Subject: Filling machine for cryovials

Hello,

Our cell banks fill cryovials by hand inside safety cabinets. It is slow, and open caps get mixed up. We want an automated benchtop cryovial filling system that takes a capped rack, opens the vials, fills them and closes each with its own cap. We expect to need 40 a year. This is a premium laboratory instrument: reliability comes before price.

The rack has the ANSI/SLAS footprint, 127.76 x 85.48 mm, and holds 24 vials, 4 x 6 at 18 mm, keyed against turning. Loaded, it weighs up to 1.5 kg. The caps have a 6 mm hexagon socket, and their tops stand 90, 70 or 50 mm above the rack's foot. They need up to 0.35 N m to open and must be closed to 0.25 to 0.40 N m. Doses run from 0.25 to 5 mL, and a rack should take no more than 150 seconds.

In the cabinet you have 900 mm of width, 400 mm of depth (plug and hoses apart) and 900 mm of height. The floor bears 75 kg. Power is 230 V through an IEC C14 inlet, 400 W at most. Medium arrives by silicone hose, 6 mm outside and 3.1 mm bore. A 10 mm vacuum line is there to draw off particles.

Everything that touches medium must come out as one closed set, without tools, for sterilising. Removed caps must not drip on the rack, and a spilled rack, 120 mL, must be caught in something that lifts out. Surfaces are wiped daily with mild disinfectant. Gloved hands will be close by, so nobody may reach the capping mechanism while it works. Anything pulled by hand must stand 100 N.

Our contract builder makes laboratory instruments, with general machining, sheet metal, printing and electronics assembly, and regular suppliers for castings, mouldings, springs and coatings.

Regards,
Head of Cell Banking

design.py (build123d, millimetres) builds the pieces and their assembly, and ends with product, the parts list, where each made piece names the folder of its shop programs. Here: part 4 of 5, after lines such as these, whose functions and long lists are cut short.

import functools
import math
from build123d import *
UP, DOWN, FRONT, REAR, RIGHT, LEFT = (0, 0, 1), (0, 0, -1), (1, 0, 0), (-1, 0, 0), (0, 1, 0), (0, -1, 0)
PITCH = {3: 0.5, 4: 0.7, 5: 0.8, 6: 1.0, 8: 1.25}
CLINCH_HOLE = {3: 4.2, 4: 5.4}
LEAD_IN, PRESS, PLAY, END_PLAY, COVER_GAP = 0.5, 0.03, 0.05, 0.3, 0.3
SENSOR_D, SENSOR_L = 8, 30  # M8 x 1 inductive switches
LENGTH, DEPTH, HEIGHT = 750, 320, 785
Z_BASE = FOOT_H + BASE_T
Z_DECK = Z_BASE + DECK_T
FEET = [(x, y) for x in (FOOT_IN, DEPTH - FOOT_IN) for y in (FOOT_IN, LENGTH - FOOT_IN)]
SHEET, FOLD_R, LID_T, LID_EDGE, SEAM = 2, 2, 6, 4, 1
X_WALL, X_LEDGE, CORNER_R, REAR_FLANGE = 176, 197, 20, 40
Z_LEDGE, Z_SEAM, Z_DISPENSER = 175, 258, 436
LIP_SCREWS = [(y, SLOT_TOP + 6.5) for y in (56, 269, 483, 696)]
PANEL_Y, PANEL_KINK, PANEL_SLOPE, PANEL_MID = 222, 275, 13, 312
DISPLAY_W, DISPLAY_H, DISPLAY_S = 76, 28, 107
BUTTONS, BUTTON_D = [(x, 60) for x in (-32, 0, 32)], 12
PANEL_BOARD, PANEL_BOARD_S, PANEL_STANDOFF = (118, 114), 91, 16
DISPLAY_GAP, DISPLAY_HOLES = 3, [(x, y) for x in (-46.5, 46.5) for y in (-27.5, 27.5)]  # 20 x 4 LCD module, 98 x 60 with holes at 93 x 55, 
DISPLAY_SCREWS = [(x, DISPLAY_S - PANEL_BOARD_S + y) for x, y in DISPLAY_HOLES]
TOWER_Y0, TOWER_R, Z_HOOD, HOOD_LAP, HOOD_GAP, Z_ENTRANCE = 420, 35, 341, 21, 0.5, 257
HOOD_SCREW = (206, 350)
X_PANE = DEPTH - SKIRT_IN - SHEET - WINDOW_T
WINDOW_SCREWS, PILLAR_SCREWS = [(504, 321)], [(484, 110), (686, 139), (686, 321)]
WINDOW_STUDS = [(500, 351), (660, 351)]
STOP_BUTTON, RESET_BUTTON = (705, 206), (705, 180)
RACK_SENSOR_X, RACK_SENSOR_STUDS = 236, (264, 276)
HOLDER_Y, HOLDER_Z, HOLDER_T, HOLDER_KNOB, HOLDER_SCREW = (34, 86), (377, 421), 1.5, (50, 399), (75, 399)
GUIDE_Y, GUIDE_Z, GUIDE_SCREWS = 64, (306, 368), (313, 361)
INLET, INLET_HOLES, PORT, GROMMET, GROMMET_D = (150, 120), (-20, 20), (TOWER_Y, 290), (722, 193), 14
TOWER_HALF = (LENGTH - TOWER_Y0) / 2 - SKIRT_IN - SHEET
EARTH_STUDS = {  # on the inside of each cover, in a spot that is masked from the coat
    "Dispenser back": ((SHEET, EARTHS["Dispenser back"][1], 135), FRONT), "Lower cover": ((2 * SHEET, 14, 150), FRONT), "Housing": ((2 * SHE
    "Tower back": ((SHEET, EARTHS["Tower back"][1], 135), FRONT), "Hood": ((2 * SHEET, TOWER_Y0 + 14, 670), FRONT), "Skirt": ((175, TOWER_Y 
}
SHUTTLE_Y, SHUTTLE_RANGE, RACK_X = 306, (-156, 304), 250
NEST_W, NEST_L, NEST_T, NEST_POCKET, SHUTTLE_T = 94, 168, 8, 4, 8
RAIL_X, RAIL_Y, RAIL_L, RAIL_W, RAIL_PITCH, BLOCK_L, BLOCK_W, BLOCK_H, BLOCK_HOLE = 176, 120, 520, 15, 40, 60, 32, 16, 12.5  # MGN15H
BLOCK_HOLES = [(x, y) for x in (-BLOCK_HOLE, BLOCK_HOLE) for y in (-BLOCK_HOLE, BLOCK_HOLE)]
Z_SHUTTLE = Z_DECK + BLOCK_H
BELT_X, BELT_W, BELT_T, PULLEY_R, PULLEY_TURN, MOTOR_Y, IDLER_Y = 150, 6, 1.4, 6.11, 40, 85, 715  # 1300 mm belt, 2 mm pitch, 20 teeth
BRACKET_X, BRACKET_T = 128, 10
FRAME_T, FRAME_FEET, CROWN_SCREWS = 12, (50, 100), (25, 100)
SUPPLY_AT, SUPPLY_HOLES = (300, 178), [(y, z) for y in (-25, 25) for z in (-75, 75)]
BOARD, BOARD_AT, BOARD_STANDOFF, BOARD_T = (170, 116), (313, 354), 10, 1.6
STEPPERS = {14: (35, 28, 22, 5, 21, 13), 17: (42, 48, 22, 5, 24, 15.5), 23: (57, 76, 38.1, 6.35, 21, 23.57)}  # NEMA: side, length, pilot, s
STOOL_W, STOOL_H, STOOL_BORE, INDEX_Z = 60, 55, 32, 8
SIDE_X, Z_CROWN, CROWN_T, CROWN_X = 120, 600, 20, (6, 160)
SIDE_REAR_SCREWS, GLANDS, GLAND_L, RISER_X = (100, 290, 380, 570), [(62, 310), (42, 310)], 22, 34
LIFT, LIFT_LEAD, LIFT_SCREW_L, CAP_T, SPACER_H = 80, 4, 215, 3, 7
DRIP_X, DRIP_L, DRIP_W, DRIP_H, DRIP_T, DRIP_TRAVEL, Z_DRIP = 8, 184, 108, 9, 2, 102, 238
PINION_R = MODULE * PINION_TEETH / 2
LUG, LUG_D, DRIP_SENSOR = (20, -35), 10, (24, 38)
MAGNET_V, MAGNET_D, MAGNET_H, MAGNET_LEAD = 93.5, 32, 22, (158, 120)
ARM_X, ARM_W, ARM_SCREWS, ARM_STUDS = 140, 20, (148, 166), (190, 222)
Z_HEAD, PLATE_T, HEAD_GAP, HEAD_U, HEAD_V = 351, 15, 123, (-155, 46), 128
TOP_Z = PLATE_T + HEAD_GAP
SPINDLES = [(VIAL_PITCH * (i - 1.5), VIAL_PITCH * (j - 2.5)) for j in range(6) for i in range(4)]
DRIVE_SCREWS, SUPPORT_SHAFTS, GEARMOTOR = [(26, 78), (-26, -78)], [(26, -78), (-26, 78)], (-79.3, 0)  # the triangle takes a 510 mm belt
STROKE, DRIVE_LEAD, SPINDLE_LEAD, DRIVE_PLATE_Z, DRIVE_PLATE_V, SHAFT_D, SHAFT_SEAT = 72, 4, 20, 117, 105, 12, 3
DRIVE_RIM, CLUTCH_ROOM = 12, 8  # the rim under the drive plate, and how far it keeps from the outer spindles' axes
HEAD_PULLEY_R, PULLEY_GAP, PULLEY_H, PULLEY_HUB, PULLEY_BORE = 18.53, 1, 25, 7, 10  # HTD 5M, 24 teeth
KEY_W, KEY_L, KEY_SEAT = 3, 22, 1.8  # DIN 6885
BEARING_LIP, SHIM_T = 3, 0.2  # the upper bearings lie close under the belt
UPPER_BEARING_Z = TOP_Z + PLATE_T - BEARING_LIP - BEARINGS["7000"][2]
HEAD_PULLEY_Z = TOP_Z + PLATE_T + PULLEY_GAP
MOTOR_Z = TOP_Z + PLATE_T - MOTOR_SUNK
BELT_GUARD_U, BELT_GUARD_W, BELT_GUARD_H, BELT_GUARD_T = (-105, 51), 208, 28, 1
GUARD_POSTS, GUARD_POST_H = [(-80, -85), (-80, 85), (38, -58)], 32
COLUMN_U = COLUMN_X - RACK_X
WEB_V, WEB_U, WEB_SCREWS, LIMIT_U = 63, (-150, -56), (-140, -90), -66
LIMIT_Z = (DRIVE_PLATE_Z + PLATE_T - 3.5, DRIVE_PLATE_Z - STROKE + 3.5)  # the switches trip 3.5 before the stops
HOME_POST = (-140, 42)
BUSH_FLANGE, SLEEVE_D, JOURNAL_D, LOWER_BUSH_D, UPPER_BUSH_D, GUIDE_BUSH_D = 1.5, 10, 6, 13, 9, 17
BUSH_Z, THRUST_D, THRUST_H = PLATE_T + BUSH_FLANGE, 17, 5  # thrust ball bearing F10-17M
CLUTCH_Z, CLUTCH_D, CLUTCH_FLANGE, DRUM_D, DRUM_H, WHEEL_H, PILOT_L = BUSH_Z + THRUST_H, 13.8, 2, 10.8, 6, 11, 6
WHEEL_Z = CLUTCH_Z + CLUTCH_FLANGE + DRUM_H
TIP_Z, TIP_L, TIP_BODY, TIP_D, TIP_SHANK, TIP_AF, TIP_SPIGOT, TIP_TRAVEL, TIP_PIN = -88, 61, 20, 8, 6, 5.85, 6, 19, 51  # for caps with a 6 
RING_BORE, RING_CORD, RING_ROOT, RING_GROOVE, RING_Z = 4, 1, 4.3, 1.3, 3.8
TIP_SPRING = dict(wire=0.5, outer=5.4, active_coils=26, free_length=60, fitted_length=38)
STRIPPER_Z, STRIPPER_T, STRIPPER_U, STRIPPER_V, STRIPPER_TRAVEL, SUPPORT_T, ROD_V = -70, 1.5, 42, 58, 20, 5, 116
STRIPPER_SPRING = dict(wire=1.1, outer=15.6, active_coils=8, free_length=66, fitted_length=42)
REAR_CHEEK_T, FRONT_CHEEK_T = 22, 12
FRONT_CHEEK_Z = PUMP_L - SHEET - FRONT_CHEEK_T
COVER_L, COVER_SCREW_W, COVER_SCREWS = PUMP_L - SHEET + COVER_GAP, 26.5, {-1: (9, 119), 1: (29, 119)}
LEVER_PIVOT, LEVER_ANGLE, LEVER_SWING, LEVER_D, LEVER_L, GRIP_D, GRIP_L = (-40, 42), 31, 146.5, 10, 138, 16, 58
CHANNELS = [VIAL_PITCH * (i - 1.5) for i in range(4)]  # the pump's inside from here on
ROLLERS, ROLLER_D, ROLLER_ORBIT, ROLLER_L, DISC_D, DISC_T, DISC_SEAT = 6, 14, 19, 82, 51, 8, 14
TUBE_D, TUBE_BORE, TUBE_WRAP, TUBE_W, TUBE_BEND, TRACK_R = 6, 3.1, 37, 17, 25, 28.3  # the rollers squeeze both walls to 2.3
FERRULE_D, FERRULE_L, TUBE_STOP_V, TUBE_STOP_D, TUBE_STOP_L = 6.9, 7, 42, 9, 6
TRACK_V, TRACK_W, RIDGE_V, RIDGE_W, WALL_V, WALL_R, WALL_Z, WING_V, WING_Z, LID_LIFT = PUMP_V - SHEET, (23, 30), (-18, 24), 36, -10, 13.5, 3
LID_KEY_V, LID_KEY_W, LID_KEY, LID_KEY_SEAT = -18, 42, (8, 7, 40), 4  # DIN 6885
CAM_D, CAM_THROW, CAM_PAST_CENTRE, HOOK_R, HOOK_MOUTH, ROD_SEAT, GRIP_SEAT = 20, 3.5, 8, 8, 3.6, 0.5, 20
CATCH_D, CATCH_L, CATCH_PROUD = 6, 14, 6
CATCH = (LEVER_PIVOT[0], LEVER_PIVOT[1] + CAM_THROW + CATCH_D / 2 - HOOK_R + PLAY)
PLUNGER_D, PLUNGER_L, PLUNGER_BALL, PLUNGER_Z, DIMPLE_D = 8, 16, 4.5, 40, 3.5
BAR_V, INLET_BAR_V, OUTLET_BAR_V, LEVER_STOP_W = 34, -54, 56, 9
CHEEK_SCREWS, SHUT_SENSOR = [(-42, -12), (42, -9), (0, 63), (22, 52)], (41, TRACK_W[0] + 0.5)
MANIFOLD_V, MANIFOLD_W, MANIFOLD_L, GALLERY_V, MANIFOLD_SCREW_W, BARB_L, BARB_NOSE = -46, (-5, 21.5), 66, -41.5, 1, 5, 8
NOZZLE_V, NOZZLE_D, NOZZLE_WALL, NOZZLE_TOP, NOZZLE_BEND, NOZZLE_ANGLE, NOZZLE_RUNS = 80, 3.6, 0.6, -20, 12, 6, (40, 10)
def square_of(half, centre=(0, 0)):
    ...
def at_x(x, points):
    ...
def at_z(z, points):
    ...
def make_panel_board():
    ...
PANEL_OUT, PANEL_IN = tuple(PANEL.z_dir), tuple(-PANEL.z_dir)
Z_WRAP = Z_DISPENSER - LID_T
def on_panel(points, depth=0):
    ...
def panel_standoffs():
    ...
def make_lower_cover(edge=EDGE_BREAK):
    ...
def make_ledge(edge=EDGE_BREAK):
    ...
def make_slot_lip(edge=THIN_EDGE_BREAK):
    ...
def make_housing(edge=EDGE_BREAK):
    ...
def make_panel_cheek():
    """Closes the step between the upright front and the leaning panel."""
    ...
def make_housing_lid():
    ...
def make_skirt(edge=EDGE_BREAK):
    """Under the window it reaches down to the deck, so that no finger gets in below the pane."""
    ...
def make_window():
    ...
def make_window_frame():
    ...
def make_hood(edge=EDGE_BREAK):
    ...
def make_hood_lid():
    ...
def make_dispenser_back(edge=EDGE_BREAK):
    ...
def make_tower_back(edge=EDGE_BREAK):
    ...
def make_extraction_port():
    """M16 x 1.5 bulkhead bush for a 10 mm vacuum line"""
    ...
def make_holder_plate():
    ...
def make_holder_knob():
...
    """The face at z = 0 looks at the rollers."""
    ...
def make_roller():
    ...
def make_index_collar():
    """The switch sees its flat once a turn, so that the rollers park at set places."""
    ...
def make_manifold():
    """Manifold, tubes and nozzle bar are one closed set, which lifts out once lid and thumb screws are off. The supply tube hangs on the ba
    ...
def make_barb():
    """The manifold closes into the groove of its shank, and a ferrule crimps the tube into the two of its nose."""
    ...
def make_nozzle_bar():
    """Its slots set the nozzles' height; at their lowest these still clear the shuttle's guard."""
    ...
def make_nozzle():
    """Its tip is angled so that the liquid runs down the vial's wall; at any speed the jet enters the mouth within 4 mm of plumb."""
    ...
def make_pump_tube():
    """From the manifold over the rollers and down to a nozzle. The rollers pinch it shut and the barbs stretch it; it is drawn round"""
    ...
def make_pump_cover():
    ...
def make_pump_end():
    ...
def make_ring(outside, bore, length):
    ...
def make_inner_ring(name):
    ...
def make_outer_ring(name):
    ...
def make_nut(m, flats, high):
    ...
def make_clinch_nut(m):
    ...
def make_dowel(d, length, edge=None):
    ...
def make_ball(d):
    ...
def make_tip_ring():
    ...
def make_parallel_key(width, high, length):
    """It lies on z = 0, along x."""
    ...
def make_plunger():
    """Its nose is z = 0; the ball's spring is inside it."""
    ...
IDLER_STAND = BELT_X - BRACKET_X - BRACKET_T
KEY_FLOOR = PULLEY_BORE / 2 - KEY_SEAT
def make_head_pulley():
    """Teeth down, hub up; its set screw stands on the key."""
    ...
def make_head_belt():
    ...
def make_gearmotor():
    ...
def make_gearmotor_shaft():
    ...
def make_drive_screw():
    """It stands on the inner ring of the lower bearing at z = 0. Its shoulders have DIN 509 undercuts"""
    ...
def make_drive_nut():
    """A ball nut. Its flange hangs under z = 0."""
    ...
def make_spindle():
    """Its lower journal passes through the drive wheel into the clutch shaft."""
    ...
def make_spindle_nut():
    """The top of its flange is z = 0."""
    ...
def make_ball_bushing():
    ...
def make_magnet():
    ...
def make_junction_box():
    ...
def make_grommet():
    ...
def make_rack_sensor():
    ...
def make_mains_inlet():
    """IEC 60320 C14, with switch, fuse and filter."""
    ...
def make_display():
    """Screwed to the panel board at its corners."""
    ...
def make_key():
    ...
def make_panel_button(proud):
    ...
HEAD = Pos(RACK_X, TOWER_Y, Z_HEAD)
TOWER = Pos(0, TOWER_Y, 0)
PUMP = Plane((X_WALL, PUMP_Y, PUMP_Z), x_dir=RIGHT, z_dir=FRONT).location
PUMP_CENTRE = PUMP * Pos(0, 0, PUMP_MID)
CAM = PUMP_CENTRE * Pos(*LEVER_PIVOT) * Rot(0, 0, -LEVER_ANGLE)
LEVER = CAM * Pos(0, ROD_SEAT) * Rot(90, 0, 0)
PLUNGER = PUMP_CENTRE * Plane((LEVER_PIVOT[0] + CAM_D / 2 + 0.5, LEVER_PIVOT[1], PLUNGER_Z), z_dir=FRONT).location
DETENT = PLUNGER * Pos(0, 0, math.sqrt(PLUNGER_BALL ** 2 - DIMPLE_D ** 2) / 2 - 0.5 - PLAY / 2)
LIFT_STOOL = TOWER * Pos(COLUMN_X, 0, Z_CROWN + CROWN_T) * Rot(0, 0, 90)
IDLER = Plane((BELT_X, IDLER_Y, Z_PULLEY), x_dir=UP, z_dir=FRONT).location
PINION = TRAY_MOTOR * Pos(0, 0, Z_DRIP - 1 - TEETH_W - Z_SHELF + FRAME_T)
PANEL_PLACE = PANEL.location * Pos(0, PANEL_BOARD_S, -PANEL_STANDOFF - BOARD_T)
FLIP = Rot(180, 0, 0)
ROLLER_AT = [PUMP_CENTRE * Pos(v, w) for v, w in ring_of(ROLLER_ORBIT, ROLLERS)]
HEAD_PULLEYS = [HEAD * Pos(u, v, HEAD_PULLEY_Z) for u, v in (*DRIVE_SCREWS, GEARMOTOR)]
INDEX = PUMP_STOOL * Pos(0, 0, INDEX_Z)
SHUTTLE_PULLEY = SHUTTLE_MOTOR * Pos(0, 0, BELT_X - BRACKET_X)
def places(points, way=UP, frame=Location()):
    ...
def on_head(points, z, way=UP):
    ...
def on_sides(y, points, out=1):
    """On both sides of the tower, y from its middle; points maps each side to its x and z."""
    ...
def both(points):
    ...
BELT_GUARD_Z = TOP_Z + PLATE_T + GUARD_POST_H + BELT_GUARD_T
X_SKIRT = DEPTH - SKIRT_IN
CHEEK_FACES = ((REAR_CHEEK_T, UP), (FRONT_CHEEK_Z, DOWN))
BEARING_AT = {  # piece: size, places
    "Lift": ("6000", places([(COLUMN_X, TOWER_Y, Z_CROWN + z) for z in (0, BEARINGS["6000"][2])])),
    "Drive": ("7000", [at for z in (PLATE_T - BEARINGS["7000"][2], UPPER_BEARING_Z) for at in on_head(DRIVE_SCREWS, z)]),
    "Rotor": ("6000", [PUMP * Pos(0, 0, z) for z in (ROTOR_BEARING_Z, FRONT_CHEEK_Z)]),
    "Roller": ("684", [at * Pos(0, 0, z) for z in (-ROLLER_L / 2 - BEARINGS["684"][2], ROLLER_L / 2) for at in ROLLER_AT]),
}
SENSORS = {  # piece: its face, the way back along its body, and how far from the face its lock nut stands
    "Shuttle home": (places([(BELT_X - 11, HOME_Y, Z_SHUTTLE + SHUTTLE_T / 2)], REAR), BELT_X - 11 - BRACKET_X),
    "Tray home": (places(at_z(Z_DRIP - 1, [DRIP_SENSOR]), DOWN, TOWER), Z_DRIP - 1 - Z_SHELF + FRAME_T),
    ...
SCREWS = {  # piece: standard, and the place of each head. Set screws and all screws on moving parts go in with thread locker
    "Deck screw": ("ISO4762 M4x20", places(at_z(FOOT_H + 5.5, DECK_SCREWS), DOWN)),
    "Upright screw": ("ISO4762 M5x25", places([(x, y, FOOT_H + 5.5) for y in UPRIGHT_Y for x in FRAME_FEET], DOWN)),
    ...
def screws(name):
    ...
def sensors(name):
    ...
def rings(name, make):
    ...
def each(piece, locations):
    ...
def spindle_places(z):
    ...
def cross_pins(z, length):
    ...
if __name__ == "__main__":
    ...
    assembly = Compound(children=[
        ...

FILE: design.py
        *each(make_magnet(), [TOWER * Pos(RACK_X, s * MAGNET_V, Z_MAGNET) for s in (-1, 1)]),  # Holding magnet
        Location() * make_entrance_tunnel(),  # Entrance tunnel-1
        *each(make_ring(4, 0, 25), places([(x, -MAGNET_V, Z_TUNNEL) for x in ARM_STUDS], UP, TOWER)),  # Tunnel stud
        *each(make_nut(4, 7, 3.2), places([(x, -MAGNET_V, Z_MAGNET) for x in ARM_STUDS], UP, TOWER)),  # Tunnel nut
        HEAD * make_lower_plate(),  # Lower plate-1
        HEAD * Pos(0, 0, TOP_Z) * make_upper_plate(),  # Upper plate-1
        *each(make_head_web(), [HEAD * Pos(0, s * WEB_V, PLATE_T) for s in (-1, 1)]),  # Head web
        *each(make_support_shaft(), on_head(SUPPORT_SHAFTS, PLATE_T - SHAFT_SEAT)),  # Support shaft
        *each(make_ball_bushing(), on_head(COLUMNS, PLATE_T) + on_head(COLUMNS, TOP_Z + PLATE_T)),  # Ball bushing
        HEAD * Pos(*HOME_POST, TOP_Z + PLATE_T) * make_home_post(),  # Home post-1
        HEAD * Pos(0, 0, PLATE_T) * make_junction_box(),  # Junction box-1
        HEAD * Pos(0, 0, DRIVE_PLATE_Z) * make_drive_plate(),  # Drive plate-1
        HEAD * Pos(0, 0, DRIVE_PLATE_Z + PLATE_T) * make_nut_keeper(),  # Nut keeper-1
        *each(make_guide_bush(), on_head(SUPPORT_SHAFTS, DRIVE_PLATE_Z + PLATE_T)),  # Guide bush
        *each(make_drive_screw(), [HEAD * Pos(u, v, PLATE_T) for u, v in DRIVE_SCREWS]),  # Drive screw
        *each(make_drive_nut(), [HEAD * Pos(u, v, DRIVE_PLATE_Z - DRIVE_RIM) for u, v in DRIVE_SCREWS]),  # Drive nut
        *rings("Drive", make_outer_ring),  # Drive outer ring
        *rings("Drive", make_inner_ring),  # Drive inner ring
        *each(make_ring(14, PULLEY_BORE + 0.1, SHIM_T), on_head(DRIVE_SCREWS, UPPER_BEARING_Z - SHIM_T)),  # Shim
        HEAD * Pos(0, 0, MOTOR_Z) * make_motor_plate(),  # Motor plate-1
        HEAD * Pos(*GEARMOTOR, MOTOR_Z) * make_gearmotor(),  # Gearmotor-1
        HEAD * Pos(*GEARMOTOR, MOTOR_Z) * make_gearmotor_shaft(),  # Gearmotor shaft-1
        *each(make_head_pulley(), HEAD_PULLEYS),  # Head pulley
        *each(make_parallel_key(KEY_W, KEY_W, KEY_L), [at * Pos(KEY_FLOOR, 0, PULLEY_H / 2) * Rot(0, 90, 0) for at in HEAD_PULLEYS]),  # Pulley key
        HEAD * Pos(0, 0, HEAD_PULLEY_Z + 1.5) * make_head_belt(),  # Head belt-1
        *each(make_ring(8, 4.3, GUARD_POST_H), on_head(GUARD_POSTS, TOP_Z + PLATE_T)),  # Guard post
        HEAD * Pos(BELT_GUARD_U[0], 0, BELT_GUARD_Z) * Rot(180, 0, 0) * make_belt_guard(),  # Belt guard-1
        *each(make_lower_bush(), on_head(SPINDLES + RODS, PLATE_T)),  # Lower bush
        *each(make_upper_bush(), on_head(SPINDLES, TOP_Z, DOWN)),  # Upper bush
        *each(make_spindle(), spindle_places(WHEEL_Z)),  # Spindle
        *each(make_spindle_nut(), spindle_places(DRIVE_PLATE_Z + PLATE_T)),  # Spindle nut
        *each(make_drive_wheel(), spindle_places(WHEEL_Z)),  # Drive wheel
        *each(make_dowel(2, 12), cross_pins(WHEEL_Z + WHEEL_PIN, 12)),  # Wheel pin
        *each(make_wrap_spring(), spindle_places(WHEEL_Z - WRAP_H / 2)),  # Wrap spring
        *each(make_ring(THRUST_D, SLEEVE_D + 0.2, THRUST_H / 2), spindle_places(BUSH_Z)),  # Thrust lower ring
        *each(make_ring(THRUST_D - 0.2, SLEEVE_D, THRUST_H / 2), spindle_places(BUSH_Z + THRUST_H / 2)),  # Thrust upper ring
        *each(make_clutch_shaft(), spindle_places(CLUTCH_Z)),  # Clutch shaft
        *each(make_tip_spring(), spindle_places(TIP_Z + TIP_L)),  # Tip spring
        *each(make_tip(), spindle_places(TIP_Z)),  # Tip
        *each(make_tip_ring(), spindle_places(TIP_Z + RING_Z)),  # Tip ring
        *each(make_dowel(2, 8), cross_pins(TIP_Z + TIP_PIN, 8)),  # Tip pin
        HEAD * make_stripper_support(),  # Stripper support-1
        HEAD * Pos(0, 0, STRIPPER_Z) * make_stripper_plate(),  # Stripper plate-1
        *each(make_stripper_rod(), on_head(RODS, 0)),  # Stripper rod
        *each(make_stripper_spring(), on_head(RODS, BUSH_Z)),  # Stripper spring
        PUMP * make_rear_cheek(),  # Rear cheek-1
        PUMP * Pos(0, 0, FRONT_CHEEK_Z) * make_front_cheek(),  # Front cheek-1
        PUMP_CENTRE * make_inlet_bar(),  # Inlet bar-1
        PUMP_CENTRE * make_outlet_bar(),  # Outlet bar-1
        PUMP_CENTRE * make_rotor_guard(),  # Rotor guard-1
        PUMP * make_pilot_sleeve(),  # Pilot sleeve-1
        *rings("Rotor", make_outer_ring),  # Rotor outer ring
        *rings("Rotor", make_inner_ring),  # Rotor inner ring
        PUMP * Pos(0, 0, REAR_CHEEK_T - 7) * make_ring(26, DISC_SEAT, 7),  # Lip seal-1
        PUMP * make_rotor_shaft(),  # Rotor shaft-1
        *each(make_rotor_disc(), [PUMP_CENTRE * turn * Pos(0, 0, ROLLER_L / 2) for turn in (FLIP, Location())]),  # Rotor disc
        *each(make_roller(), ROLLER_AT),  # Roller
        *rings("Roller", make_outer_ring),  # Roller outer ring
        *rings("Roller", make_inner_ring),  # Roller inner ring
        INDEX * make_index_collar(),  # Index collar-1
        *each(make_dowel(CATCH_D, CATCH_L), [PUMP * Plane((*CATCH, z), z_dir=way).location * Pos(0, 0, CATCH_PROUD - CATCH_L) for z, way in CHEEK_FACES]),  # Catch pin
        *each(make_parallel_key(*LID_KEY), [PUMP * Plane((LID_KEY_V, LID_KEY_W, z), x_dir=RIGHT, z_dir=way).location * Pos(0, 0, -LID_KEY_SEAT) for z, way in CHEEK_FACES]),  # Lid key
        PUMP_CENTRE * make_track(),  # Track-1
        PLUNGER * make_plunger(),  # Plunger-1
        DETENT * make_ball(PLUNGER_BALL),  # Plunger ball-1
        CAM * make_cam(),  # Cam-1
        LEVER * make_lever_rod(),  # Lever rod-1
        LEVER * Pos(0, 0, ROD_L - GRIP_SEAT) * make_lever_grip(),  # Lever grip-1
        PUMP_CENTRE * make_manifold(),  # Manifold-1
        *each(make_ball(4), [PUMP_CENTRE * Pos(GALLERY_V, TUBE_W, s * (MANIFOLD_L / 2 - 2.8)) for s in (-1, 1)]),  # Plug ball
        *each(make_barb(), places([(-BAR_V, TUBE_W, z) for z in CHANNELS], FRONT, PUMP_CENTRE) + places([(GALLERY_V, MANIFOLD_W[0], CHANNELS[0])], LEFT, PUMP_CENTRE)),  # Barb
        *each(make_pump_tube(), [PUMP_CENTRE * Pos(0, 0, z) for z in CHANNELS]),  # Pump tube
        *each(make_ring(FERRULE_D, TUBE_D - 0.1, FERRULE_L), places([(0.5 - BAR_V, TUBE_W, z) for z in CHANNELS], FRONT, PUMP_CENTRE) + places([(NOZZLE_V, NOZZLE_TOP - 2, z) for z in CHANNELS], LEFT, PUMP_CENTRE)),  # Ferrule
        *each(make_ring(TUBE_STOP_D, TUBE_D + PLAY, TUBE_STOP_L), places([(TUBE_STOP_V, TUBE_W, z) for z in CHANNELS], FRONT, PUMP_CENTRE)),  # Tube stop
        PUMP_CENTRE * make_nozzle_bar(),  # Nozzle bar-1
        *each(make_nozzle(), [PUMP_CENTRE * Pos(NOZZLE_V, NOZZLE_TOP, z) for z in CHANNELS]),  # Nozzle
        PUMP * make_pump_cover(),  # Pump cover-1
        PUMP * Pos(0, 0, COVER_L) * make_pump_end(),  # Pump end-1
        Pos(X_WALL, 0, 0) * make_holder_plate(),  # Holder plate-1
        *each(make_holder_knob(), places(at_x(X_WALL + HOLDER_T, [HOLDER_KNOB]), FRONT)),  # Holder knob
        Pos(X_WALL, GUIDE_Y, 0) * make_tube_guide(),  # Tube guide-1
        Location() * make_lower_cover(),  # Lower cover-1
        Pos(0, 0, Z_LEDGE - SHEET) * make_ledge(),  # Ledge-1
        Pos(X_LEDGE, 0, 0) * make_slot_lip(),  # Slot lip-1
        *each(make_clinch_nut(3), places(at_x(X_LEDGE - SHEET, LIP_SCREWS), REAR)),  # Lip nut
        *each(make_grommet(), places(at_x(X_WALL, [GROMMET]), REAR)),  # Grommet
        Location() * make_housing(),  # Housing-1
        Pos(0, PANEL_Y, 0) * make_panel_cheek(),  # Panel cheek-1
        Pos(0, 0, Z_WRAP) * make_housing_lid(),  # Housing lid-1
        *each(make_ring(CLINCH_HOLE[3], 3, PANEL_STANDOFF), places(on_panel(panel_standoffs()), PANEL_IN)),  # Panel standoff
        PANEL_PLACE * make_panel_board(),  # Panel board-1
        PANEL_PLACE * Pos(0, DISPLAY_S - PANEL_BOARD_S, BOARD_T) * make_display(),  # Display-1
        *each(make_ring(6, 3.2, DISPLAY_GAP), places(at_z(BOARD_T, DISPLAY_SCREWS), UP, PANEL_PLACE)),  # Display spacer
        *each(make_nut(3, 5.5, 2.4), places(at_z(2 * BOARD_T + DISPLAY_GAP, DISPLAY_SCREWS), UP, PANEL_PLACE)),  # Display nut
        *each(make_key(), [PANEL_PLACE * Pos(x, s - PANEL_BOARD_S, BOARD_T) for x, s in BUTTONS]),  # Key
        Location() * make_skirt(),  # Skirt-1
        Pos(X_PANE, 0, 0) * make_window(),  # Window-1
        Pos(X_PANE, 0, 0) * make_window_frame(),  # Window frame-1
        *each(make_clinch_nut(4), places(at_x(X_PANE - SHEET, WINDOW_SCREWS + PILLAR_SCREWS), REAR)),  # Frame nut
        *each(make_ring(4, 0, 14), places(at_x(X_SKIRT, WINDOW_STUDS), REAR)),  # Window stud
        *each(make_nut(4, 7, 3.2), places(at_x(X_PANE - SHEET, WINDOW_STUDS), REAR)),  # Window nut
        *each(make_clinch_nut(4), on_sides(TOWER_HALF, both([HOOD_SCREW]), -1)),  # Hood nut
        *each(make_ring(12, 4.5, HOOD_GAP), on_sides(TOWER_HALF + SHEET, both([HOOD_SCREW]))),  # Hood shim
        TOWER * Pos(RACK_SENSOR_X, -TOWER_HALF, 0) * make_rack_sensor(),  # Rack sensor-1
        *each(make_ring(3, 0, 16), places([(RACK_SENSOR_X, -TOWER_HALF - SHEET, z) for z in RACK_SENSOR_STUDS], RIGHT, TOWER)),  # Sensor stud
        *each(make_nut(3, 5.5, 2.4), places([(RACK_SENSOR_X, 10 - TOWER_HALF, z) for z in RACK_SENSOR_STUDS], RIGHT, TOWER)),  # Sensor nut
        *each(make_panel_button(1.2), places(at_x(X_SKIRT, [STOP_BUTTON]), FRONT)),  # Stop button
        *each(make_panel_button(0.9), places(at_x(X_SKIRT, [RESET_BUTTON]), FRONT)),  # Reset button
        *each(make_nut(BUTTON_D, 14, 2.5), places(at_x(X_SKIRT - SHEET, [STOP_BUTTON, RESET_BUTTON]), REAR)),  # Button nut
        TOWER * Pos(0, 0, Z_HOOD) * make_hood(),  # Hood-1
        TOWER * Pos(0, 0, HEIGHT - LID_T) * make_hood_lid(),  # Hood lid-1
        Location() * make_dispenser_back(),  # Dispenser back-1
        Plane((0, *INLET), x_dir=LEFT, z_dir=REAR).location * make_mains_inlet(),  # Mains inlet-1
        *each(make_clinch_nut(3), places([(SHEET, INLET[0] + y, INLET[1]) for y in INLET_HOLES], FRONT)),  # Inlet nut
        Location() * make_tower_back(),  # Tower back-1
        *each(make_extraction_port(), places(at_x(0, [PORT]), FRONT)),  # Extraction port
        *each(make_nut(16, 24, 8), places(at_x(SHEET, [PORT]), FRONT)),  # Port nut
        *sensors("Shuttle home"),  # Shuttle home sensor
        *sensors("Tray home"),  # Tray home sensor
        *sensors("Lift home"),  # Lift home sensor
        *sensors("Plate limit"),  # Plate limit sensor
        *sensors("Pump index"),  # Pump index sensor
        *sensors("Pump shut"),  # Pump shut sensor
        *sensors("Shuttle station"),  # Shuttle station sensor
        *each(make_nut(SENSOR_D, 13, 4), [at * Pos(0, 0, back) for faces, back in SENSORS.values() for at in faces]),  # Lock nut
        *screws("Deck screw"),  # Deck screw
        *screws("Upright screw"),  # Upright screw
        *screws("Side screw"),  # Side screw
        *screws("Bracket screw"),  # Bracket screw
        *screws("Column foot screw"),  # Column foot screw
        *screws("Column top screw"),  # Column top screw
        *screws("Rest screw"),  # Rest screw
        *screws("Earth screw"),  # Earth screw
        *screws("Rail screw"),  # Rail screw
        *screws("Buffer screw"),  # Buffer screw
        *screws("Block screw"),  # Block screw
        *screws("Clamp screw"),  # Clamp screw
        *screws("Nest screw"),  # Nest screw
        *screws("Guard screw"),  # Guard screw
        *screws("Shuttle motor screw"),  # Shuttle motor screw
        *screws("Shuttle pulley screw"),  # Shuttle pulley screw
        *screws("Idler screw"),  # Idler screw
        *screws("Bulkhead screw"),  # Bulkhead screw
        *screws("Tray screw"),  # Tray screw
        *screws("Supply screw"),  # Supply screw
        *screws("Board screw"),  # Board screw
        *screws("Panel screw"),  # Panel screw
        *screws("Display screw"),  # Display screw
        *screws("Shelf screw"),  # Shelf screw
        *screws("Crown screw"),  # Crown screw
        *screws("Cap screw"),  # Cap screw
        *screws("Lift motor screw"),  # Lift motor screw
        *screws("Pump motor screw"),  # Pump motor screw
        *screws("Tray motor screw"),  # Tray motor screw
        *screws("Pinion screw"),  # Pinion screw
        *screws("Rack screw"),  # Rack screw
        *screws("Guide screw"),  # Guide screw
        *screws("Arm screw"),  # Arm screw
        *screws("Magnet screw"),  # Magnet screw
        *screws("Lower web screw"),  # Lower web screw
        *screws("Upper web screw"),  # Upper web screw
        *screws("Lower shaft screw"),  # Lower shaft screw
        *screws("Upper shaft screw"),  # Upper shaft screw
        *screws("Lower bushing screw"),  # Lower bushing screw
        *screws("Upper bushing screw"),  # Upper bushing screw
        *screws("Lift nut screw"),  # Lift nut screw
        *screws("Drive nut screw"),  # Drive nut screw
        *screws("Keeper screw"),  # Keeper screw
        *screws("Gearmotor screw"),  # Gearmotor screw
        *screws("Motor plate screw"),  # Motor plate screw
        *screws("Junction screw"),  # Junction screw
        *screws("Belt guard screw"),  # Belt guard screw
        *screws("Head pulley screw"),  # Head pulley screw
        *screws("Rod screw"),  # Rod screw
        *screws("Stripper screw"),  # Stripper screw
        *screws("Rear bar screw"),  # Rear bar screw
        *screws("Front bar screw"),  # Front bar screw
        *screws("Rotor guard screw"),  # Rotor guard screw
        *screws("Cheek screw"),  # Cheek screw
        *screws("Index screw"),  # Index screw
        *screws("Thumb screw"),  # Thumb screw
        *screws("Pump cover screw"),  # Pump cover screw
        *screws("Holder screw"),  # Holder screw
        *screws("Tube guide screw"),  # Tube guide screw
        *screws("Lip screw"),  # Lip screw
        *screws("Wall screw"),  # Wall screw
        *screws("Skirt screw"),  # Skirt screw
        *screws("Hood screw"),  # Hood screw
        *screws("Window screw"),  # Window screw
        *screws("Pillar screw"),  # Pillar screw
        *screws("Inlet screw"),  # Inlet screw
        *screws("Back screw"),  # Back screw
    ])

    # What the shop needs to know of it

    N = len(SPINDLES)
    EVERY = range(1, N + 1)

    def made(name, material, finish, **more):
        return {name: dict(folder=name.lower().replace(" ", "_"), material=material, finish=finish, **more)}

    def bought(name, what, finish=None, grams=None, **more):
        return {name: {k: v for k, v in dict(bought=what, finish=finish, grams=grams, **more).items() if v}}

    def thread(male, d, start, end, pitch=None):
        return {"male": male, "d": d, "pitch": pitch or PITCH[d], "from": list(start), "to": list(end)}

    def stud(d, z0, z1, pitch=None):
        return thread(True, d, (0, 0, z0), (0, 0, z1), pitch)

    def tapped(d, points, z0, z1):
        return [thread(False, d, (*p, z0), (*p, z1)) for p in points]

    def fine(d, points, way, depth):
        return [thread(False, d, p, Vector(p) + Vector(way) * depth, 1) for p in points]

    def named(piece, numbers=1):
        """The first so many copies of a piece, or those of the given numbers."""
        return [f"{piece}-{k}" for k in (range(1, numbers + 1) if isinstance(numbers, int) else numbers)]

    def all_of(*sets):
        return [copy for name in sets for copy in named(name, len(SCREWS[name][1]))]

    def point(at):
        return [round(a, 3) for a in at.position]

    def way_of(at):
        return [round(a, 5) for a in Plane(at).z_dir]

    PLATE, SHEET_AL, V2A, BAR, POM, BRONZE = "aluminium 6061-T6", "aluminium 5052-H32", "stainless steel 304", "stainless steel 303", "acetal (POM)", "phosphor bronze"
    WHITE, GREY, DARK, BLACK, CLEAR_AL, STEEL = "#e9eae4 paint", "#c3c7c1 paint", "#4a4640 anodised aluminium", "#141414 anodised aluminium", "aluminium", "stainless steel"
    SPINDLE_SET, DRIVE_SET, LIFT_SET = "high-helix lead screw 10 x 20 with polymer nut, ends machined", "rolled ball screw 16 x 4 with flanged nut SFU1604 and wipers, Ca 6.3 kN, greased, ends machined", "lead screw Tr16 x 4 with flanged bronze nut, end machined"
    MOTOR_14, MOTOR_17, MOTOR_23 = "stepper motor NEMA 14, 0.12 N m, 0.7 A", "stepper motor NEMA 17, 0.5 N m, 1.5 A", "stepper motor NEMA 23, 1.9 N m, 2 A"
    DC_MOTOR, GUIDE, IDLER_SET = "DC motor 24 V 150 W with 12:1 gearhead and encoder, 300 rpm", "profile rail MGN15 x 520 with block MGN15H", "idler pulley GT2, 20 teeth, with stainless ball bearings and tapped axle"
    OLDHAM, THRUST, PLUNGER_SET = "Oldham coupling 25 x 30, clamp hubs 8 and 6.35", "stainless thrust ball bearing F10-17M, 10 x 17 x 5, greased", "stainless ball plunger M8 x 16, spring 38 to 65 N"

    pieces = {}
    for name in ("Shuttle plate", "Nest", "Belt clamp", "Motor bracket", "Idler bracket", "Upright", "Right side", "Magnet arm", "Lower plate", "Tray slide", "Pilot sleeve", "Drive plate"):
        pieces |= made(name, PLATE, CLEAR_AL)
    for name in ("Front cheek", "Inlet bar", "Outlet bar", "Nozzle bar", "Nest rest"):
        pieces |= made(name, PLATE, BLACK)
    for name in ("Housing", "Panel cheek", "Hood", "Pump cover", "Pump end", "Dispenser back", "Tower back"):
        pieces |= made(name, SHEET_AL, WHITE)
    for name in ("Lower cover", "Ledge", "Skirt", "Window frame"):
        pieces |= made(name, SHEET_AL, GREY)
    for name in ("Spill pan", "Pan end", "Pan lip", "Guard", "Entrance tunnel", "Rotor guard", "Slot lip", "Stripper plate", "Holder plate", "Bearing cap", "Motor plate", "Belt guard", "Nut keeper", "Tip spring", "Stripper spring"):
        pieces |= made(name, V2A, STEEL)
    for name in ("Support shaft", "Bearing spacer", "Clutch shaft", "Tip", "Stripper rod", "Rotor shaft", "Rotor disc", "Roller", "Index collar", "Tube guide"):
        pieces |= made(name, BAR, STEEL)
    for name in ("Lower bush", "Upper bush", "Guide bush"):
        pieces |= made(name, BRONZE, "bronze")
    for name in ("Riser", "Drip tray", "Drip guide", "Rack", "Stop lug", "Manifold"):
        pieces |= made(name, POM, "black plastic")
    for entry in (
        made("Base plate", PLATE, DARK, threads=tapped(8, FEET, 0, 13)), made("Deck", PLATE, DARK), made("Foot", PLATE, BLACK, threads=[stud(8, 2.5, 11)]),
        made("Sensor bracket", PLATE, CLEAR_AL, threads=fine(SENSOR_D, [(0, 0, Z_SHUTTLE + SHUTTLE_T / 2 - Z_BASE)], FRONT, BRACKET_T)),
        made("Left side", PLATE, CLEAR_AL, threads=[thread(False, 12, (x, -FRAME_T / 2, z - Z_BASE), (x, FRAME_T / 2, z - Z_BASE), 1.5) for x, z in GLANDS]),
        made("Shelf", PLATE, CLEAR_AL, threads=fine(SENSOR_D, at_z(0, [DRIP_SENSOR]), UP, FRAME_T)),
        made("Crown", PLATE, CLEAR_AL, threads=fine(SENSOR_D, [(RACK_X + HOME_POST[0], HOME_POST[1], 0)], UP, CROWN_T)),
        made("Motor stool", PLATE, CLEAR_AL, threads=fine(SENSOR_D, [(0, -STOOL_W / 2, INDEX_Z)], RIGHT, (STOOL_W - STOOL_BORE) / 2)),
        made("Head web", PLATE, CLEAR_AL, threads=fine(SENSOR_D, [(LIMIT_U, -FRAME_T / 2, z - PLATE_T) for z in LIMIT_Z], RIGHT, FRAME_T)),
        made("Drive wheel", "stainless steel 420", STEEL), made("Wrap spring", "stainless spring steel 301", STEEL, flexible=True),
        made("Track", PLATE, BLACK, threads=[thread(False, PLUNGER_D, (WALL_V, LEVER_PIVOT[1], PLUNGER_Z), (LEVER_PIVOT[0] + CAM_D / 2, LEVER_PIVOT[1], PLUNGER_Z))]),
        made("Rear cheek", PLATE, BLACK, threads=fine(SENSOR_D, at_z(0, [SHUT_SENSOR]), UP, REAR_CHEEK_T)),
        made("Housing lid", PLATE, WHITE), made("Hood lid", PLATE, WHITE), made("Electronics tray", SHEET_AL, CLEAR_AL), made("Window", "acrylic", "#2a2836 plastic"),
        made("Bulkhead", PLATE, CLEAR_AL, threads=[thread(False, 5, (0, *HOLDER_KNOB), (FRAME_T, *HOLDER_KNOB))]), made("Holder knob", BAR, STEEL, threads=[stud(5, -12, -2)]),
        made("Upper plate", PLATE, CLEAR_AL, threads=tapped(6, [HOME_POST], 0, PLATE_T)), made("Home post", BAR, STEEL, threads=[stud(6, -11, -2)]),
        made("Column", "hardened shaft steel", "steel"), made("Stripper support", "mild steel S235", "nickel"), made("Pinion", "brass C360", "brass"),
        made("Cam", BRONZE, "bronze", threads=[thread(False, 6, (0, ROD_SEAT, 0), (0, ROD_SEAT + 9, 0))]),
        made("Lever rod", BAR, STEEL, threads=[stud(6, -8, -2), stud(6, ROD_L + 2, ROD_L + 14)]), made("Lever grip", POM, "black plastic", threads=tapped(6, [(0, 0)], GRIP_SEAT, GRIP_SEAT + 16)),
        made("Barb", "stainless steel 316", STEEL), made("Nozzle", "stainless steel 316", STEEL), made("Extraction port", BAR, STEEL, threads=[stud(16, 2, 14, 1.5)]),
        made("Control board", "FR4", "green plastic"), made("Panel board", "FR4", "green plastic"),
        bought("Foot pad", "FOOT 20x3"), bought("Deck dowel", "ISO2338 6x16"), bought("Stop dowel", "ISO2338 6x16"), bought("Nest dowel", "ISO2338 5x14"),
        bought("Wheel pin", "stainless coiled spring pin ISO 8750 2 x 12", STEEL, 0.25), bought("Tip pin", "stainless coiled spring pin ISO 8750 2 x 8", STEEL, 0.17), bought("Plug ball", "BALL 4", STEEL, material="stainless steel 316"),
        bought("Datum dowel", "ISO2338 4x12"), bought("Tray pin", "ISO2338 5x20", STEEL), bought("Catch pin", "ISO2338 6x14", STEEL), bought("Tray magnet", "MAGNET 6x3"),
        bought("Pulley key", "parallel key DIN 6885 A 3 x 3 x 22", "steel", 1.5), bought("Lid key", "parallel key DIN 6885 A 8 x 7 x 40", STEEL, 17),
        bought("Thrust lower ring", THRUST, STEEL, 2), bought("Thrust upper ring", THRUST, STEEL, 2), bought("Tip ring", "ORING 4x1", "#b5503c rubber", material="silicone"),
        bought("Plunger", PLUNGER_SET, STEEL, 4, threads=[stud(PLUNGER_D, 0, PLUNGER_L)]), bought("Plunger ball", PLUNGER_SET, STEEL, 0.4),
        bought("Ferrule", "stainless hose clamp ferrule for 6 mm tube, crimped", STEEL, 0.5), bought("Tube stop", "silicone tube stop 9 x 6", "#f2f0ea plastic", material="silicone"),
        bought("Tunnel stud", "STUD M4x25"), bought("Tunnel nut", "ISO4032 M4"),
        bought("Earth terminal", "ring terminal M4", "tin", 0.45, material="copper"), bought("Lock washer", "toothed lock washer DIN 6798 M4", STEEL),
        bought("Earth stud", "STUD M4x10"), bought("Earth nut", "ISO4032 M4"), bought("Gland", "GLAND M12", "black plastic"),
        bought("Guard post", "spacer 8 x 4.3 x 32", CLEAR_AL, 3), bought("Hood shim", "self-adhesive washer 12 x 4.5 x 0.5", STEEL),
        bought("Washer", "ISO7089 M5"), bought("Shim", "shim ring 10 x 14 x 0.2, chosen at assembly", STEEL),
        bought("Rail", GUIDE, "steel", 550), bought("Rail block", GUIDE, "steel", 92, threads=tapped(3, BLOCK_HOLES, BLOCK_H, BLOCK_H - 5)),
        bought("Buffer", "rubber buffer 16 x 14 with steel washer", "black rubber", 4, material="rubber"),
        bought("Shuttle motor", MOTOR_17, "black paint", 383, threads=tapped(3, square_of(STEPPERS[17][5]), 0, -5)), bought("Shuttle motor shaft", MOTOR_17, "steel", 7),
        bought("Tray motor", MOTOR_14, "black paint", 129, threads=tapped(3, square_of(STEPPERS[14][5]), 0, -5)), bought("Tray motor shaft", MOTOR_14, "steel", 6),
        bought("Large motor", MOTOR_23, "black paint", 1090), bought("Large motor shaft", MOTOR_23, "steel", 10),
        bought("Gearmotor", DC_MOTOR, "black paint", 1277, threads=tapped(4, GEARMOTOR_SCREWS, 0, -8)), bought("Gearmotor shaft", DC_MOTOR, "steel", 32),
        bought("Shuttle pulley", "timing pulley GT2, 20 teeth, bore 5", CLEAR_AL, 6, threads=[thread(False, 3, (8, 0, -8), (2.5, 0, -8))]),
        bought("Idler axle", IDLER_SET, "steel", 5, threads=tapped(5, [(0, 0)], -IDLER_STAND, 6)), bought("Idler wheel", IDLER_SET, CLEAR_AL, 4),
        bought("Shuttle belt", "timing belt GT2 1300 x 6", "black rubber", 11, material="rubber"), bought("Head belt", "timing belt HTD 510-5M-15", "black rubber", 28, material="rubber"),
        bought("Head pulley", "timing pulley HTD 5M, 24 teeth, bore 10 with keyway", CLEAR_AL, 55, threads=[thread(False, 4, (12, 0, PULLEY_H - PULLEY_HUB / 2), (KEY_FLOOR + KEY_W, 0, PULLEY_H - PULLEY_HUB / 2))]),
        bought("Lift screw", LIFT_SET, "steel", 310, threads=[stud(10, CROWN_T + 1, CROWN_T + 15, 1)]), bought("Lift nut", LIFT_SET, "bronze", 155),
        bought("Drive screw", DRIVE_SET, "steel", 200), bought("Drive nut", DRIVE_SET, "steel", 180),
        bought("Spindle", SPINDLE_SET, STEEL, 55), bought("Spindle nut", SPINDLE_SET, "#e8dfa8 plastic", 2, material=POM),
        bought("Lift lock nut", "ISO10511 M10x1"), bought("Lock nut", "ISO4035 M8x1"), bought("Port nut", "ISO4035 M16x1.5"), bought("Window nut", "ISO4032 M4"), bought("Sensor nut", "ISO4032 M3"),
        bought("Coupling", OLDHAM, CLEAR_AL, 14), bought("Motor hub", OLDHAM, CLEAR_AL, 15), bought("Coupling disc", OLDHAM, "black plastic", 4, material=POM),
        bought("Stop collar", "clamp collar 16 x 28 x 11", "blackened steel", 35),
        bought("Ball bushing", "flanged linear ball bushing LMK16UU", "steel", 104), bought("Lip seal", "shaft seal 14 x 26 x 7", "black rubber", 5, material="rubber NBR"),
        bought("Holding magnet", "holding electromagnet 32 x 22, 24 V 4 W, 250 N", "zinc steel", 110, threads=tapped(4, [(0, 0)], 0, 8)),
        bought("Pump tube", "platinum-cured silicone tube 6 x 3.1", "#f2f0ea plastic", 4, material="silicone", flexible=True, tube=TUBE_D),
        bought("Power supply", "enclosed power supply 100-240 V to 24 V 320 W", "aluminium", 900, threads=tapped(4, SUPPLY_HOLES, 0, 5.5)),
        bought("Mains inlet", "IEC C14 inlet 250 V 6 A with switch, 4 A fuse and filter", "black plastic", 95),
        bought("Display", "LCD module 20 x 4, 5 V, green", "#3d6b2c plastic", 75), bought("Key", "key switch with 12 mm cap, 12 V 50 mA", "#77776f plastic", 2),
        bought("Display spacer", f"spacer 6 x 3.2 x {DISPLAY_GAP}", CLEAR_AL, 0.2), bought("Display nut", "ISO4032 M3"),
        bought("Junction box", "junction box 38 x 34 x 24 with glands, 24 V 10 A", "black plastic", 40), bought("Grommet", "grommet 14 x 10 for 2 mm sheet", "black rubber", material="rubber"),
        bought("Rack sensor", "photoelectric sensor 24 V, diffuse", "black plastic", 15),
        bought("Stop button", "latching stop button 12 mm, 24 V 1 A, normally closed", "#b8404a plastic", 8, threads=[stud(12, -12, 0, 0.75)]),
        bought("Reset button", "push button 12 mm, 24 V 1 A", "#6f88b8 plastic", 8, threads=[stud(12, -12, 0, 0.75)]),
        bought("Button nut", "panel nut M12 x 0.75", "nickel", 1, threads=[thread(False, 12, (0, 0, 0), (0, 0, 2.5), 0.75)]),
        bought("Board standoff", f"STANDOFF M3x{BOARD_STANDOFF}"), bought("Panel standoff", f"STANDOFF M3x{PANEL_STANDOFF}"), bought("Window stud", "STUD M4x14"), bought("Sensor stud", "STUD M3x16"),
        *(bought(name, "CLINCH M4") for name in ("Tray nut", "Frame nut", "Hood nut")), *(bought(name, "CLINCH M3") for name in ("Lip nut", "Inlet nut")),
        *(bought(f"{name} {ring} ring", f"BEARING {size}") for name, (size, _) in BEARING_AT.items() if name != "Drive" for ring in ("outer", "inner")),
        *(bought(f"Drive {ring} ring", "angular contact ball bearing 7000A, 10 x 26 x 8", "steel", grams) for ring, grams in (("outer", 13), ("inner", 6))),
        *(bought(f"{name} sensor", f"inductive sensor M8 x 30, 24 V, NPN normally {'closed' if name == 'Plate limit' else 'open'}, 2 mm on all metals", "nickel", 12, threads=[stud(SENSOR_D, 0, SENSOR_L, 1)]) for name in SENSORS),
        *(bought(name, standard, STEEL) for name, (standard, _) in SCREWS.items()),
        bought("Thumb screw", "knurled thumb screw DIN 464 M4 x 16", STEEL, 8, threads=[stud(4, -16, 0)]),
    ):
        pieces |= entry

    bodies = {
        "frame": ["Base plate-1"],
        "shuttle": ["Shuttle plate-1", "Rail block-1", "Nest-1", "Guard-1", "Belt clamp-1", *named("Nest dowel", 2), *named("Datum dowel", (3, 4)), *all_of("Block screw", "Clamp screw", "Nest screw", "Guard screw")],
        "shuttle pulley": ["Shuttle motor shaft-1", "Shuttle pulley-1", "Shuttle pulley screw-1"],
        "idler": ["Idler wheel-1"],
        "lift screw": ["Lift screw-1", *named("Lift inner ring", 2), "Bearing spacer-1", "Lift lock nut-1", "Coupling-1", "Coupling disc-1", "Motor hub-1", "Large motor shaft-1"],
        "head": ["Lower plate-1", "Upper plate-1", "Home post-1", "Lift nut-1", "Gearmotor-1", "Motor plate-1", "Head belt-1", "Belt guard-1", *named("Guard post", 3), "Junction box-1", *named("Washer", (2, 3)), *named("Head web", 2), *named("Support shaft", 2), *named("Ball bushing", 4),
                 *named("Drive outer ring", 4), *named("Lower bush", N + 2), *named("Upper bush", N), *named("Thrust lower ring", N), *named("Stripper spring", 2), *named("Plate limit sensor", 2), *named("Lock nut", (4, 5)),
                 *all_of("Lower web screw", "Upper web screw", "Lower shaft screw", "Upper shaft screw", "Lower bushing screw", "Upper bushing screw", "Lift nut screw", "Gearmotor screw", "Motor plate screw", "Belt guard screw", "Junction screw")],
        "drive plate": ["Drive plate-1", "Nut keeper-1", *named("Guide bush", 2), *named("Drive nut", 2), *named("Spindle nut", N), *all_of("Drive nut screw", "Keeper screw")],
        **{f"drive screw {k}": [f"Drive screw-{k}", f"Shim-{k}", *named("Drive inner ring", (k, k + 2)), f"Pulley key-{k}", f"Head pulley-{k}", f"Head pulley screw-{k}"] for k in (1, 2)},
        "gearmotor shaft": ["Gearmotor shaft-1", "Pulley key-3", "Head pulley-3", "Head pulley screw-3"],
        **{f"spindle {k}": [f"{piece}-{k}" for piece in ("Spindle", "Drive wheel", "Wheel pin", "Wrap spring", "Clutch shaft", "Thrust upper ring", "Tip spring")] for k in EVERY},
        **{f"tip {k}": [f"Tip-{k}", f"Tip pin-{k}", f"Tip ring-{k}"] for k in EVERY},
        "stripper": ["Stripper support-1", "Stripper plate-1", *named("Stripper rod", 2), *all_of("Rod screw", "Stripper screw")],
        "drip tray": ["Tray slide-1", "Drip tray-1", *named("Tray pin", 2), *named("Tray magnet", 2), "Rack-1", "Stop lug-1", *all_of("Rack screw")],
        "pinion": ["Pinion-1", "Tray motor shaft-1", "Pinion screw-1"],
        "rotor": ["Rotor shaft-1", *named("Rotor disc", 2), *named("Rotor inner ring", 2), *named("Roller outer ring", 2 * ROLLERS), "Index collar-1", "Index screw-1", "Coupling-2", "Coupling disc-2", "Motor hub-2", "Large motor shaft-2"],
        **{f"roller {k}": [f"Roller-{k}", *named("Roller inner ring", (k, k + ROLLERS))] for k in range(1, ROLLERS + 1)},
        "track": ["Track-1", "Pump cover-1", "Pump end-1", "Plunger-1", *all_of("Pump cover screw")],
        "detent": ["Plunger ball-1"],
        "lever": ["Cam-1", "Lever rod-1", "Lever grip-1"],
    }

    def joined(how, copies, *partners):
        """Each copy with its partner; the partners share the copies evenly, in order."""
        return [[copy, partners[k * len(partners) // len(copies)], how] for k, copy in enumerate(copies)]

    joins = [
        # TIG seams, dressed flush before coating
        *joined("weld", ["Ledge-1"], "Lower cover-1"), *joined("weld", ["Panel cheek-1", "Housing lid-1"], "Housing-1"), *joined("weld", ["Hood lid-1"], "Hood-1"), *joined("weld", ["Pump end-1"], "Pump cover-1"),
        *joined("weld", named("Pan end", 4), *named("Spill pan", 2)), *joined("weld", ["Pan lip-1"], "Pan end-2"), *joined("rests", named("Spill pan", 2), "Base plate-1"),
        *joined("press", named("Tray pin", 2), "Tray slide-1"), *joined("glue", ["Tray magnet-1"], "Tray slide-1"), *joined("press", ["Tray magnet-2"], "Drip tray-1"), *joined("magnet", ["Tray magnet-2"], "Tray magnet-1"),
        *joined("glue", named("Foot pad", 4), *named("Foot", 4)), *joined("glue", named("Hood shim", 2), "Skirt-1"), *joined("glue", named("Nozzle", 4), "Nozzle bar-1"), *joined("solder", ["Display-1", *named("Key", 3)], "Panel board-1"),
        *joined("clamp", named("Stop collar", (1, 3, 2, 4)), *named("Column", 2)),
        *joined("clamp", ["Lift screw-1", "Rotor shaft-1"], *named("Coupling", 2)), *joined("clamp", named("Large motor shaft", 2), *named("Motor hub", 2)),
        *joined("press", named("Datum dowel", 4), "Deck-1", "Shuttle plate-1"), *joined("press", named("Tunnel stud", 2), "Entrance tunnel-1"),
        *joined("press", named("Pulley key", 3), *named("Drive screw", 2), "Gearmotor shaft-1"),
        *joined("press", named("Deck dowel", 2), "Base plate-1"), *joined("press", named("Nest dowel", 2), "Shuttle plate-1"), *joined("press", named("Stop dowel", 2), "Shelf-1"),
        *joined("press", named("Board standoff", 6) + named("Tray nut", 6), "Electronics tray-1"), *joined("press", named("Panel standoff", 4), "Housing-1"),
        *joined("press", named("Lip nut", 4), "Lower cover-1"), *joined("press", named("Frame nut", 4), "Window frame-1"), *joined("press", named("Inlet nut", 2), "Dispenser back-1"),
        *joined("press", named("Earth stud", len(EARTH_STUDS)), *(f"{cover}-1" for cover in EARTH_STUDS)),
        *joined("press", named("Hood nut", 2) + named("Window stud", 2) + named("Sensor stud", 2), "Skirt-1"),
        *joined("press", named("Lift outer ring", 2), "Crown-1"), *joined("press", named("Lift inner ring", 2), "Lift screw-1"),
        *joined("press", named("Drive outer ring", 4), "Lower plate-1", "Upper plate-1"), *joined("press", named("Drive inner ring", (1, 3, 2, 4)), *named("Drive screw", 2)),
        *joined("press", named("Lower bush", N + 2), "Lower plate-1"), *joined("press", named("Upper bush", N), "Upper plate-1"), *joined("press", named("Guide bush", 2), "Drive plate-1"),
        *joined("press", named("Wheel pin", N), *named("Drive wheel", N)), *joined("press", named("Tip pin", N), *named("Tip", N)),
        *joined("clamp", named("Wrap spring", N), *named("Clutch shaft", N)),
        *joined("clamp", named("Wrap spring", N), *named("Drive wheel", N)),  # a one-way slipping clutch: the wheel turns on in its spring once a cap is tight
        *joined("press", named("Rotor outer ring", 2), "Rear cheek-1", "Front cheek-1"), *joined("press", ["Lip seal-1"], "Rear cheek-1"), *joined("glue", ["Pilot sleeve-1"], "Rear cheek-1"),
        *joined("press", named("Catch pin", 2), "Rear cheek-1", "Front cheek-1"), *joined("press", named("Lid key", 2), "Rear cheek-1", "Front cheek-1"),
        *joined("press", named("Rotor inner ring", 2) + named("Rotor disc", 2), "Rotor shaft-1"),
        *joined("press", named("Roller outer ring", 2 * ROLLERS), *named("Rotor disc", 2)), *joined("press", named("Roller inner ring", 2 * ROLLERS), *2 * named("Roller", ROLLERS)),
        *joined("press", named("Barb", 5) + named("Plug ball", 2), "Manifold-1"),
        *joined("crimp", named("Pump tube", 4), *named("Barb", 4)), *joined("crimp", named("Pump tube", 4), *named("Nozzle", 4)),
        *joined("crimp", named("Ferrule", 8), *2 * named("Pump tube", 4)), *joined("glue", named("Tube stop", 4), *named("Pump tube", 4)),
    ]

    def joint(name, kind, on, at, axis, span=None, moves=None, **more):
        return dict(name=name, type=kind, on=on, moves=moves or name, at=point(at), axis=list(axis), **({"range": list(span)} if span else {}), **more)

    joints = [
        joint("shuttle", "slide", "frame", Pos(RAIL_X, SHUTTLE_Y, Z_DECK + 7), RIGHT, SHUTTLE_RANGE),
        joint("shuttle pulley", "hinge", "frame", SHUTTLE_PULLEY, FRONT),
        joint("idler", "hinge", "frame", IDLER, FRONT),
        joint("lift", "slide", "frame", HEAD * Pos(COLUMN_U, 0, TOP_Z / 2), UP, (-LIFT, 0), "head"),
        joint("lift screw", "hinge", "frame", LIFT_STOOL, UP),
        joint("drive plate", "slide", "head", HEAD * Pos(0, 0, DRIVE_PLATE_Z), UP, (-STROKE, 0)),
        *(joint(f"drive screw {k}", "hinge", "head", HEAD_PULLEYS[k - 1], UP) for k in (1, 2)),
        joint("gearmotor shaft", "hinge", "head", HEAD_PULLEYS[2], UP),
        *(joint(f"spindle {k}", "hinge", "head", at, UP) for k, at in zip(EVERY, spindle_places(CLUTCH_Z))),
        *(joint(f"tip {k}", "slide", f"spindle {k}", at, UP, (0, TIP_TRAVEL)) for k, at in zip(EVERY, spindle_places(TIP_Z + TIP_PIN))),
        joint("stripper", "slide", "head", HEAD, UP, (-STRIPPER_TRAVEL, 0)),  # it moves only when the magnets hold it while the head rises
        joint("drip tray", "slide", "frame", TOWER * Pos(DRIP_X + DRIP_L / 2, 0, Z_DRIP), FRONT, (0, DRIP_TRAVEL)),
        joint("pinion", "hinge", "frame", PINION, UP),
        joint("pump", "hinge", "frame", PUMP_CENTRE, REAR, moves="rotor"),
        *(joint(f"roller {k}", "hinge", "rotor", at, FRONT) for k, at in enumerate(ROLLER_AT, 1)),
        joint("track", "slide", "frame", PUMP_CENTRE * Pos(LID_KEY_V, LID_KEY_W), UP, (0, LID_LIFT), comes_out=True, after={"lever": LEVER_SWING}, holds_by="hand"),  # unlatched, the lid is lifted off by hand
        joint("lever", "hinge", "track", CAM, REAR, (0, LEVER_SWING), holds_by=["Plunger ball-1", "Cam-1"]),  # shut, it is past centre as well
        joint("detent", "slide", "track", DETENT, RIGHT, (0, 1)),
    ]
    stops = [dict(joint=name, at=at, between=pair) for name, at, *pair in (
        ("shuttle", SHUTTLE_RANGE[0], "Rail block-1", "Buffer-1"), ("shuttle", SHUTTLE_RANGE[1], "Rail block-1", "Buffer-2"),
        ("lift", -LIFT, "Ball bushing-1", "Stop collar-1"), ("lift", 0, "Ball bushing-3", "Stop collar-3"),
        ("drive plate", -STROKE, "Guide bush-1", "Lower plate-1"), ("drive plate", 0, "Guide bush-1", "Upper plate-1"),
        ("stripper", -STRIPPER_TRAVEL, "Stripper rod-1", f"Lower bush-{N + 1}"), ("stripper", 0, "Stripper support-1", "Lower plate-1"),
        ("drip tray", 0, "Stop lug-1", "Stop dowel-1"), ("drip tray", DRIP_TRAVEL, "Stop lug-1", "Stop dowel-2"),
        ("track", 0, "Track-1", "Inlet bar-1"), ("lever", 0, "Lever rod-1", "Inlet bar-1"), ("lever", LEVER_SWING, "Lever rod-1", "Pump cover-1"),
        *((f"tip {k}", at, f"{piece}-{k}", f"Clutch shaft-{k}") for k in EVERY for at, piece in ((0, "Tip pin"), (TIP_TRAVEL, "Tip"))))]
    # The motors drive the slides, and the head belt turns both drive screws; the couples are listed from the slides outward
    couples = [
        {"follows": "shuttle pulley", "drive": "shuttle", "ratio": -360 / PULLEY_TURN, "between": ["Shuttle pulley-1", "Belt clamp-1"], "belt": "Shuttle belt-1"},
        {"follows": "idler", "drive": "shuttle pulley", "between": ["Idler wheel-1", "Shuttle pulley-1"], "belt": "Shuttle belt-1"},
        {"follows": "lift screw", "drive": "lift", "ratio": -360 / LIFT_LEAD, "between": ["Lift screw-1", "Lift nut-1"], "unit": True},
        *({"follows": f"drive screw {k}", "drive": "drive plate", "ratio": -360 / DRIVE_LEAD, "between": [f"Drive screw-{k}", f"Drive nut-{k}"], "unit": True} for k in (1, 2)),
        {"follows": "gearmotor shaft", "drive": "drive screw 1", "between": ["Head pulley-3", "Head pulley-1"], "belt": "Head belt-1"},
        *({"follows": f"spindle {k}", "drive": "drive plate", "ratio": -360 / SPINDLE_LEAD, "between": [f"Spindle-{k}", f"Spindle nut-{k}"], "unit": True} for k in EVERY),
        {"follows": "pinion", "drive": "drip tray", "ratio": -math.degrees(1 / PINION_R), "between": ["Pinion-1", "Rack-1"]},
    ]

    def spring(copy, start, end, at, length):
        return {"copy": copy, "from": [start, point(at)], "to": [end, point(at * Pos(0, 0, length))]}

    springs = [
        *(spring(f"Tip spring-{k}", f"tip {k}", f"spindle {k}", at, TIP_SPRING["fitted_length"]) for k, at in zip(EVERY, spindle_places(TIP_Z + TIP_L))),
        *(spring(f"Stripper spring-{k}", "head", "stripper", at, STRIPPER_SPRING["fitted_length"]) for k, at in enumerate(on_head(RODS, BUSH_Z), 1)),
    ]
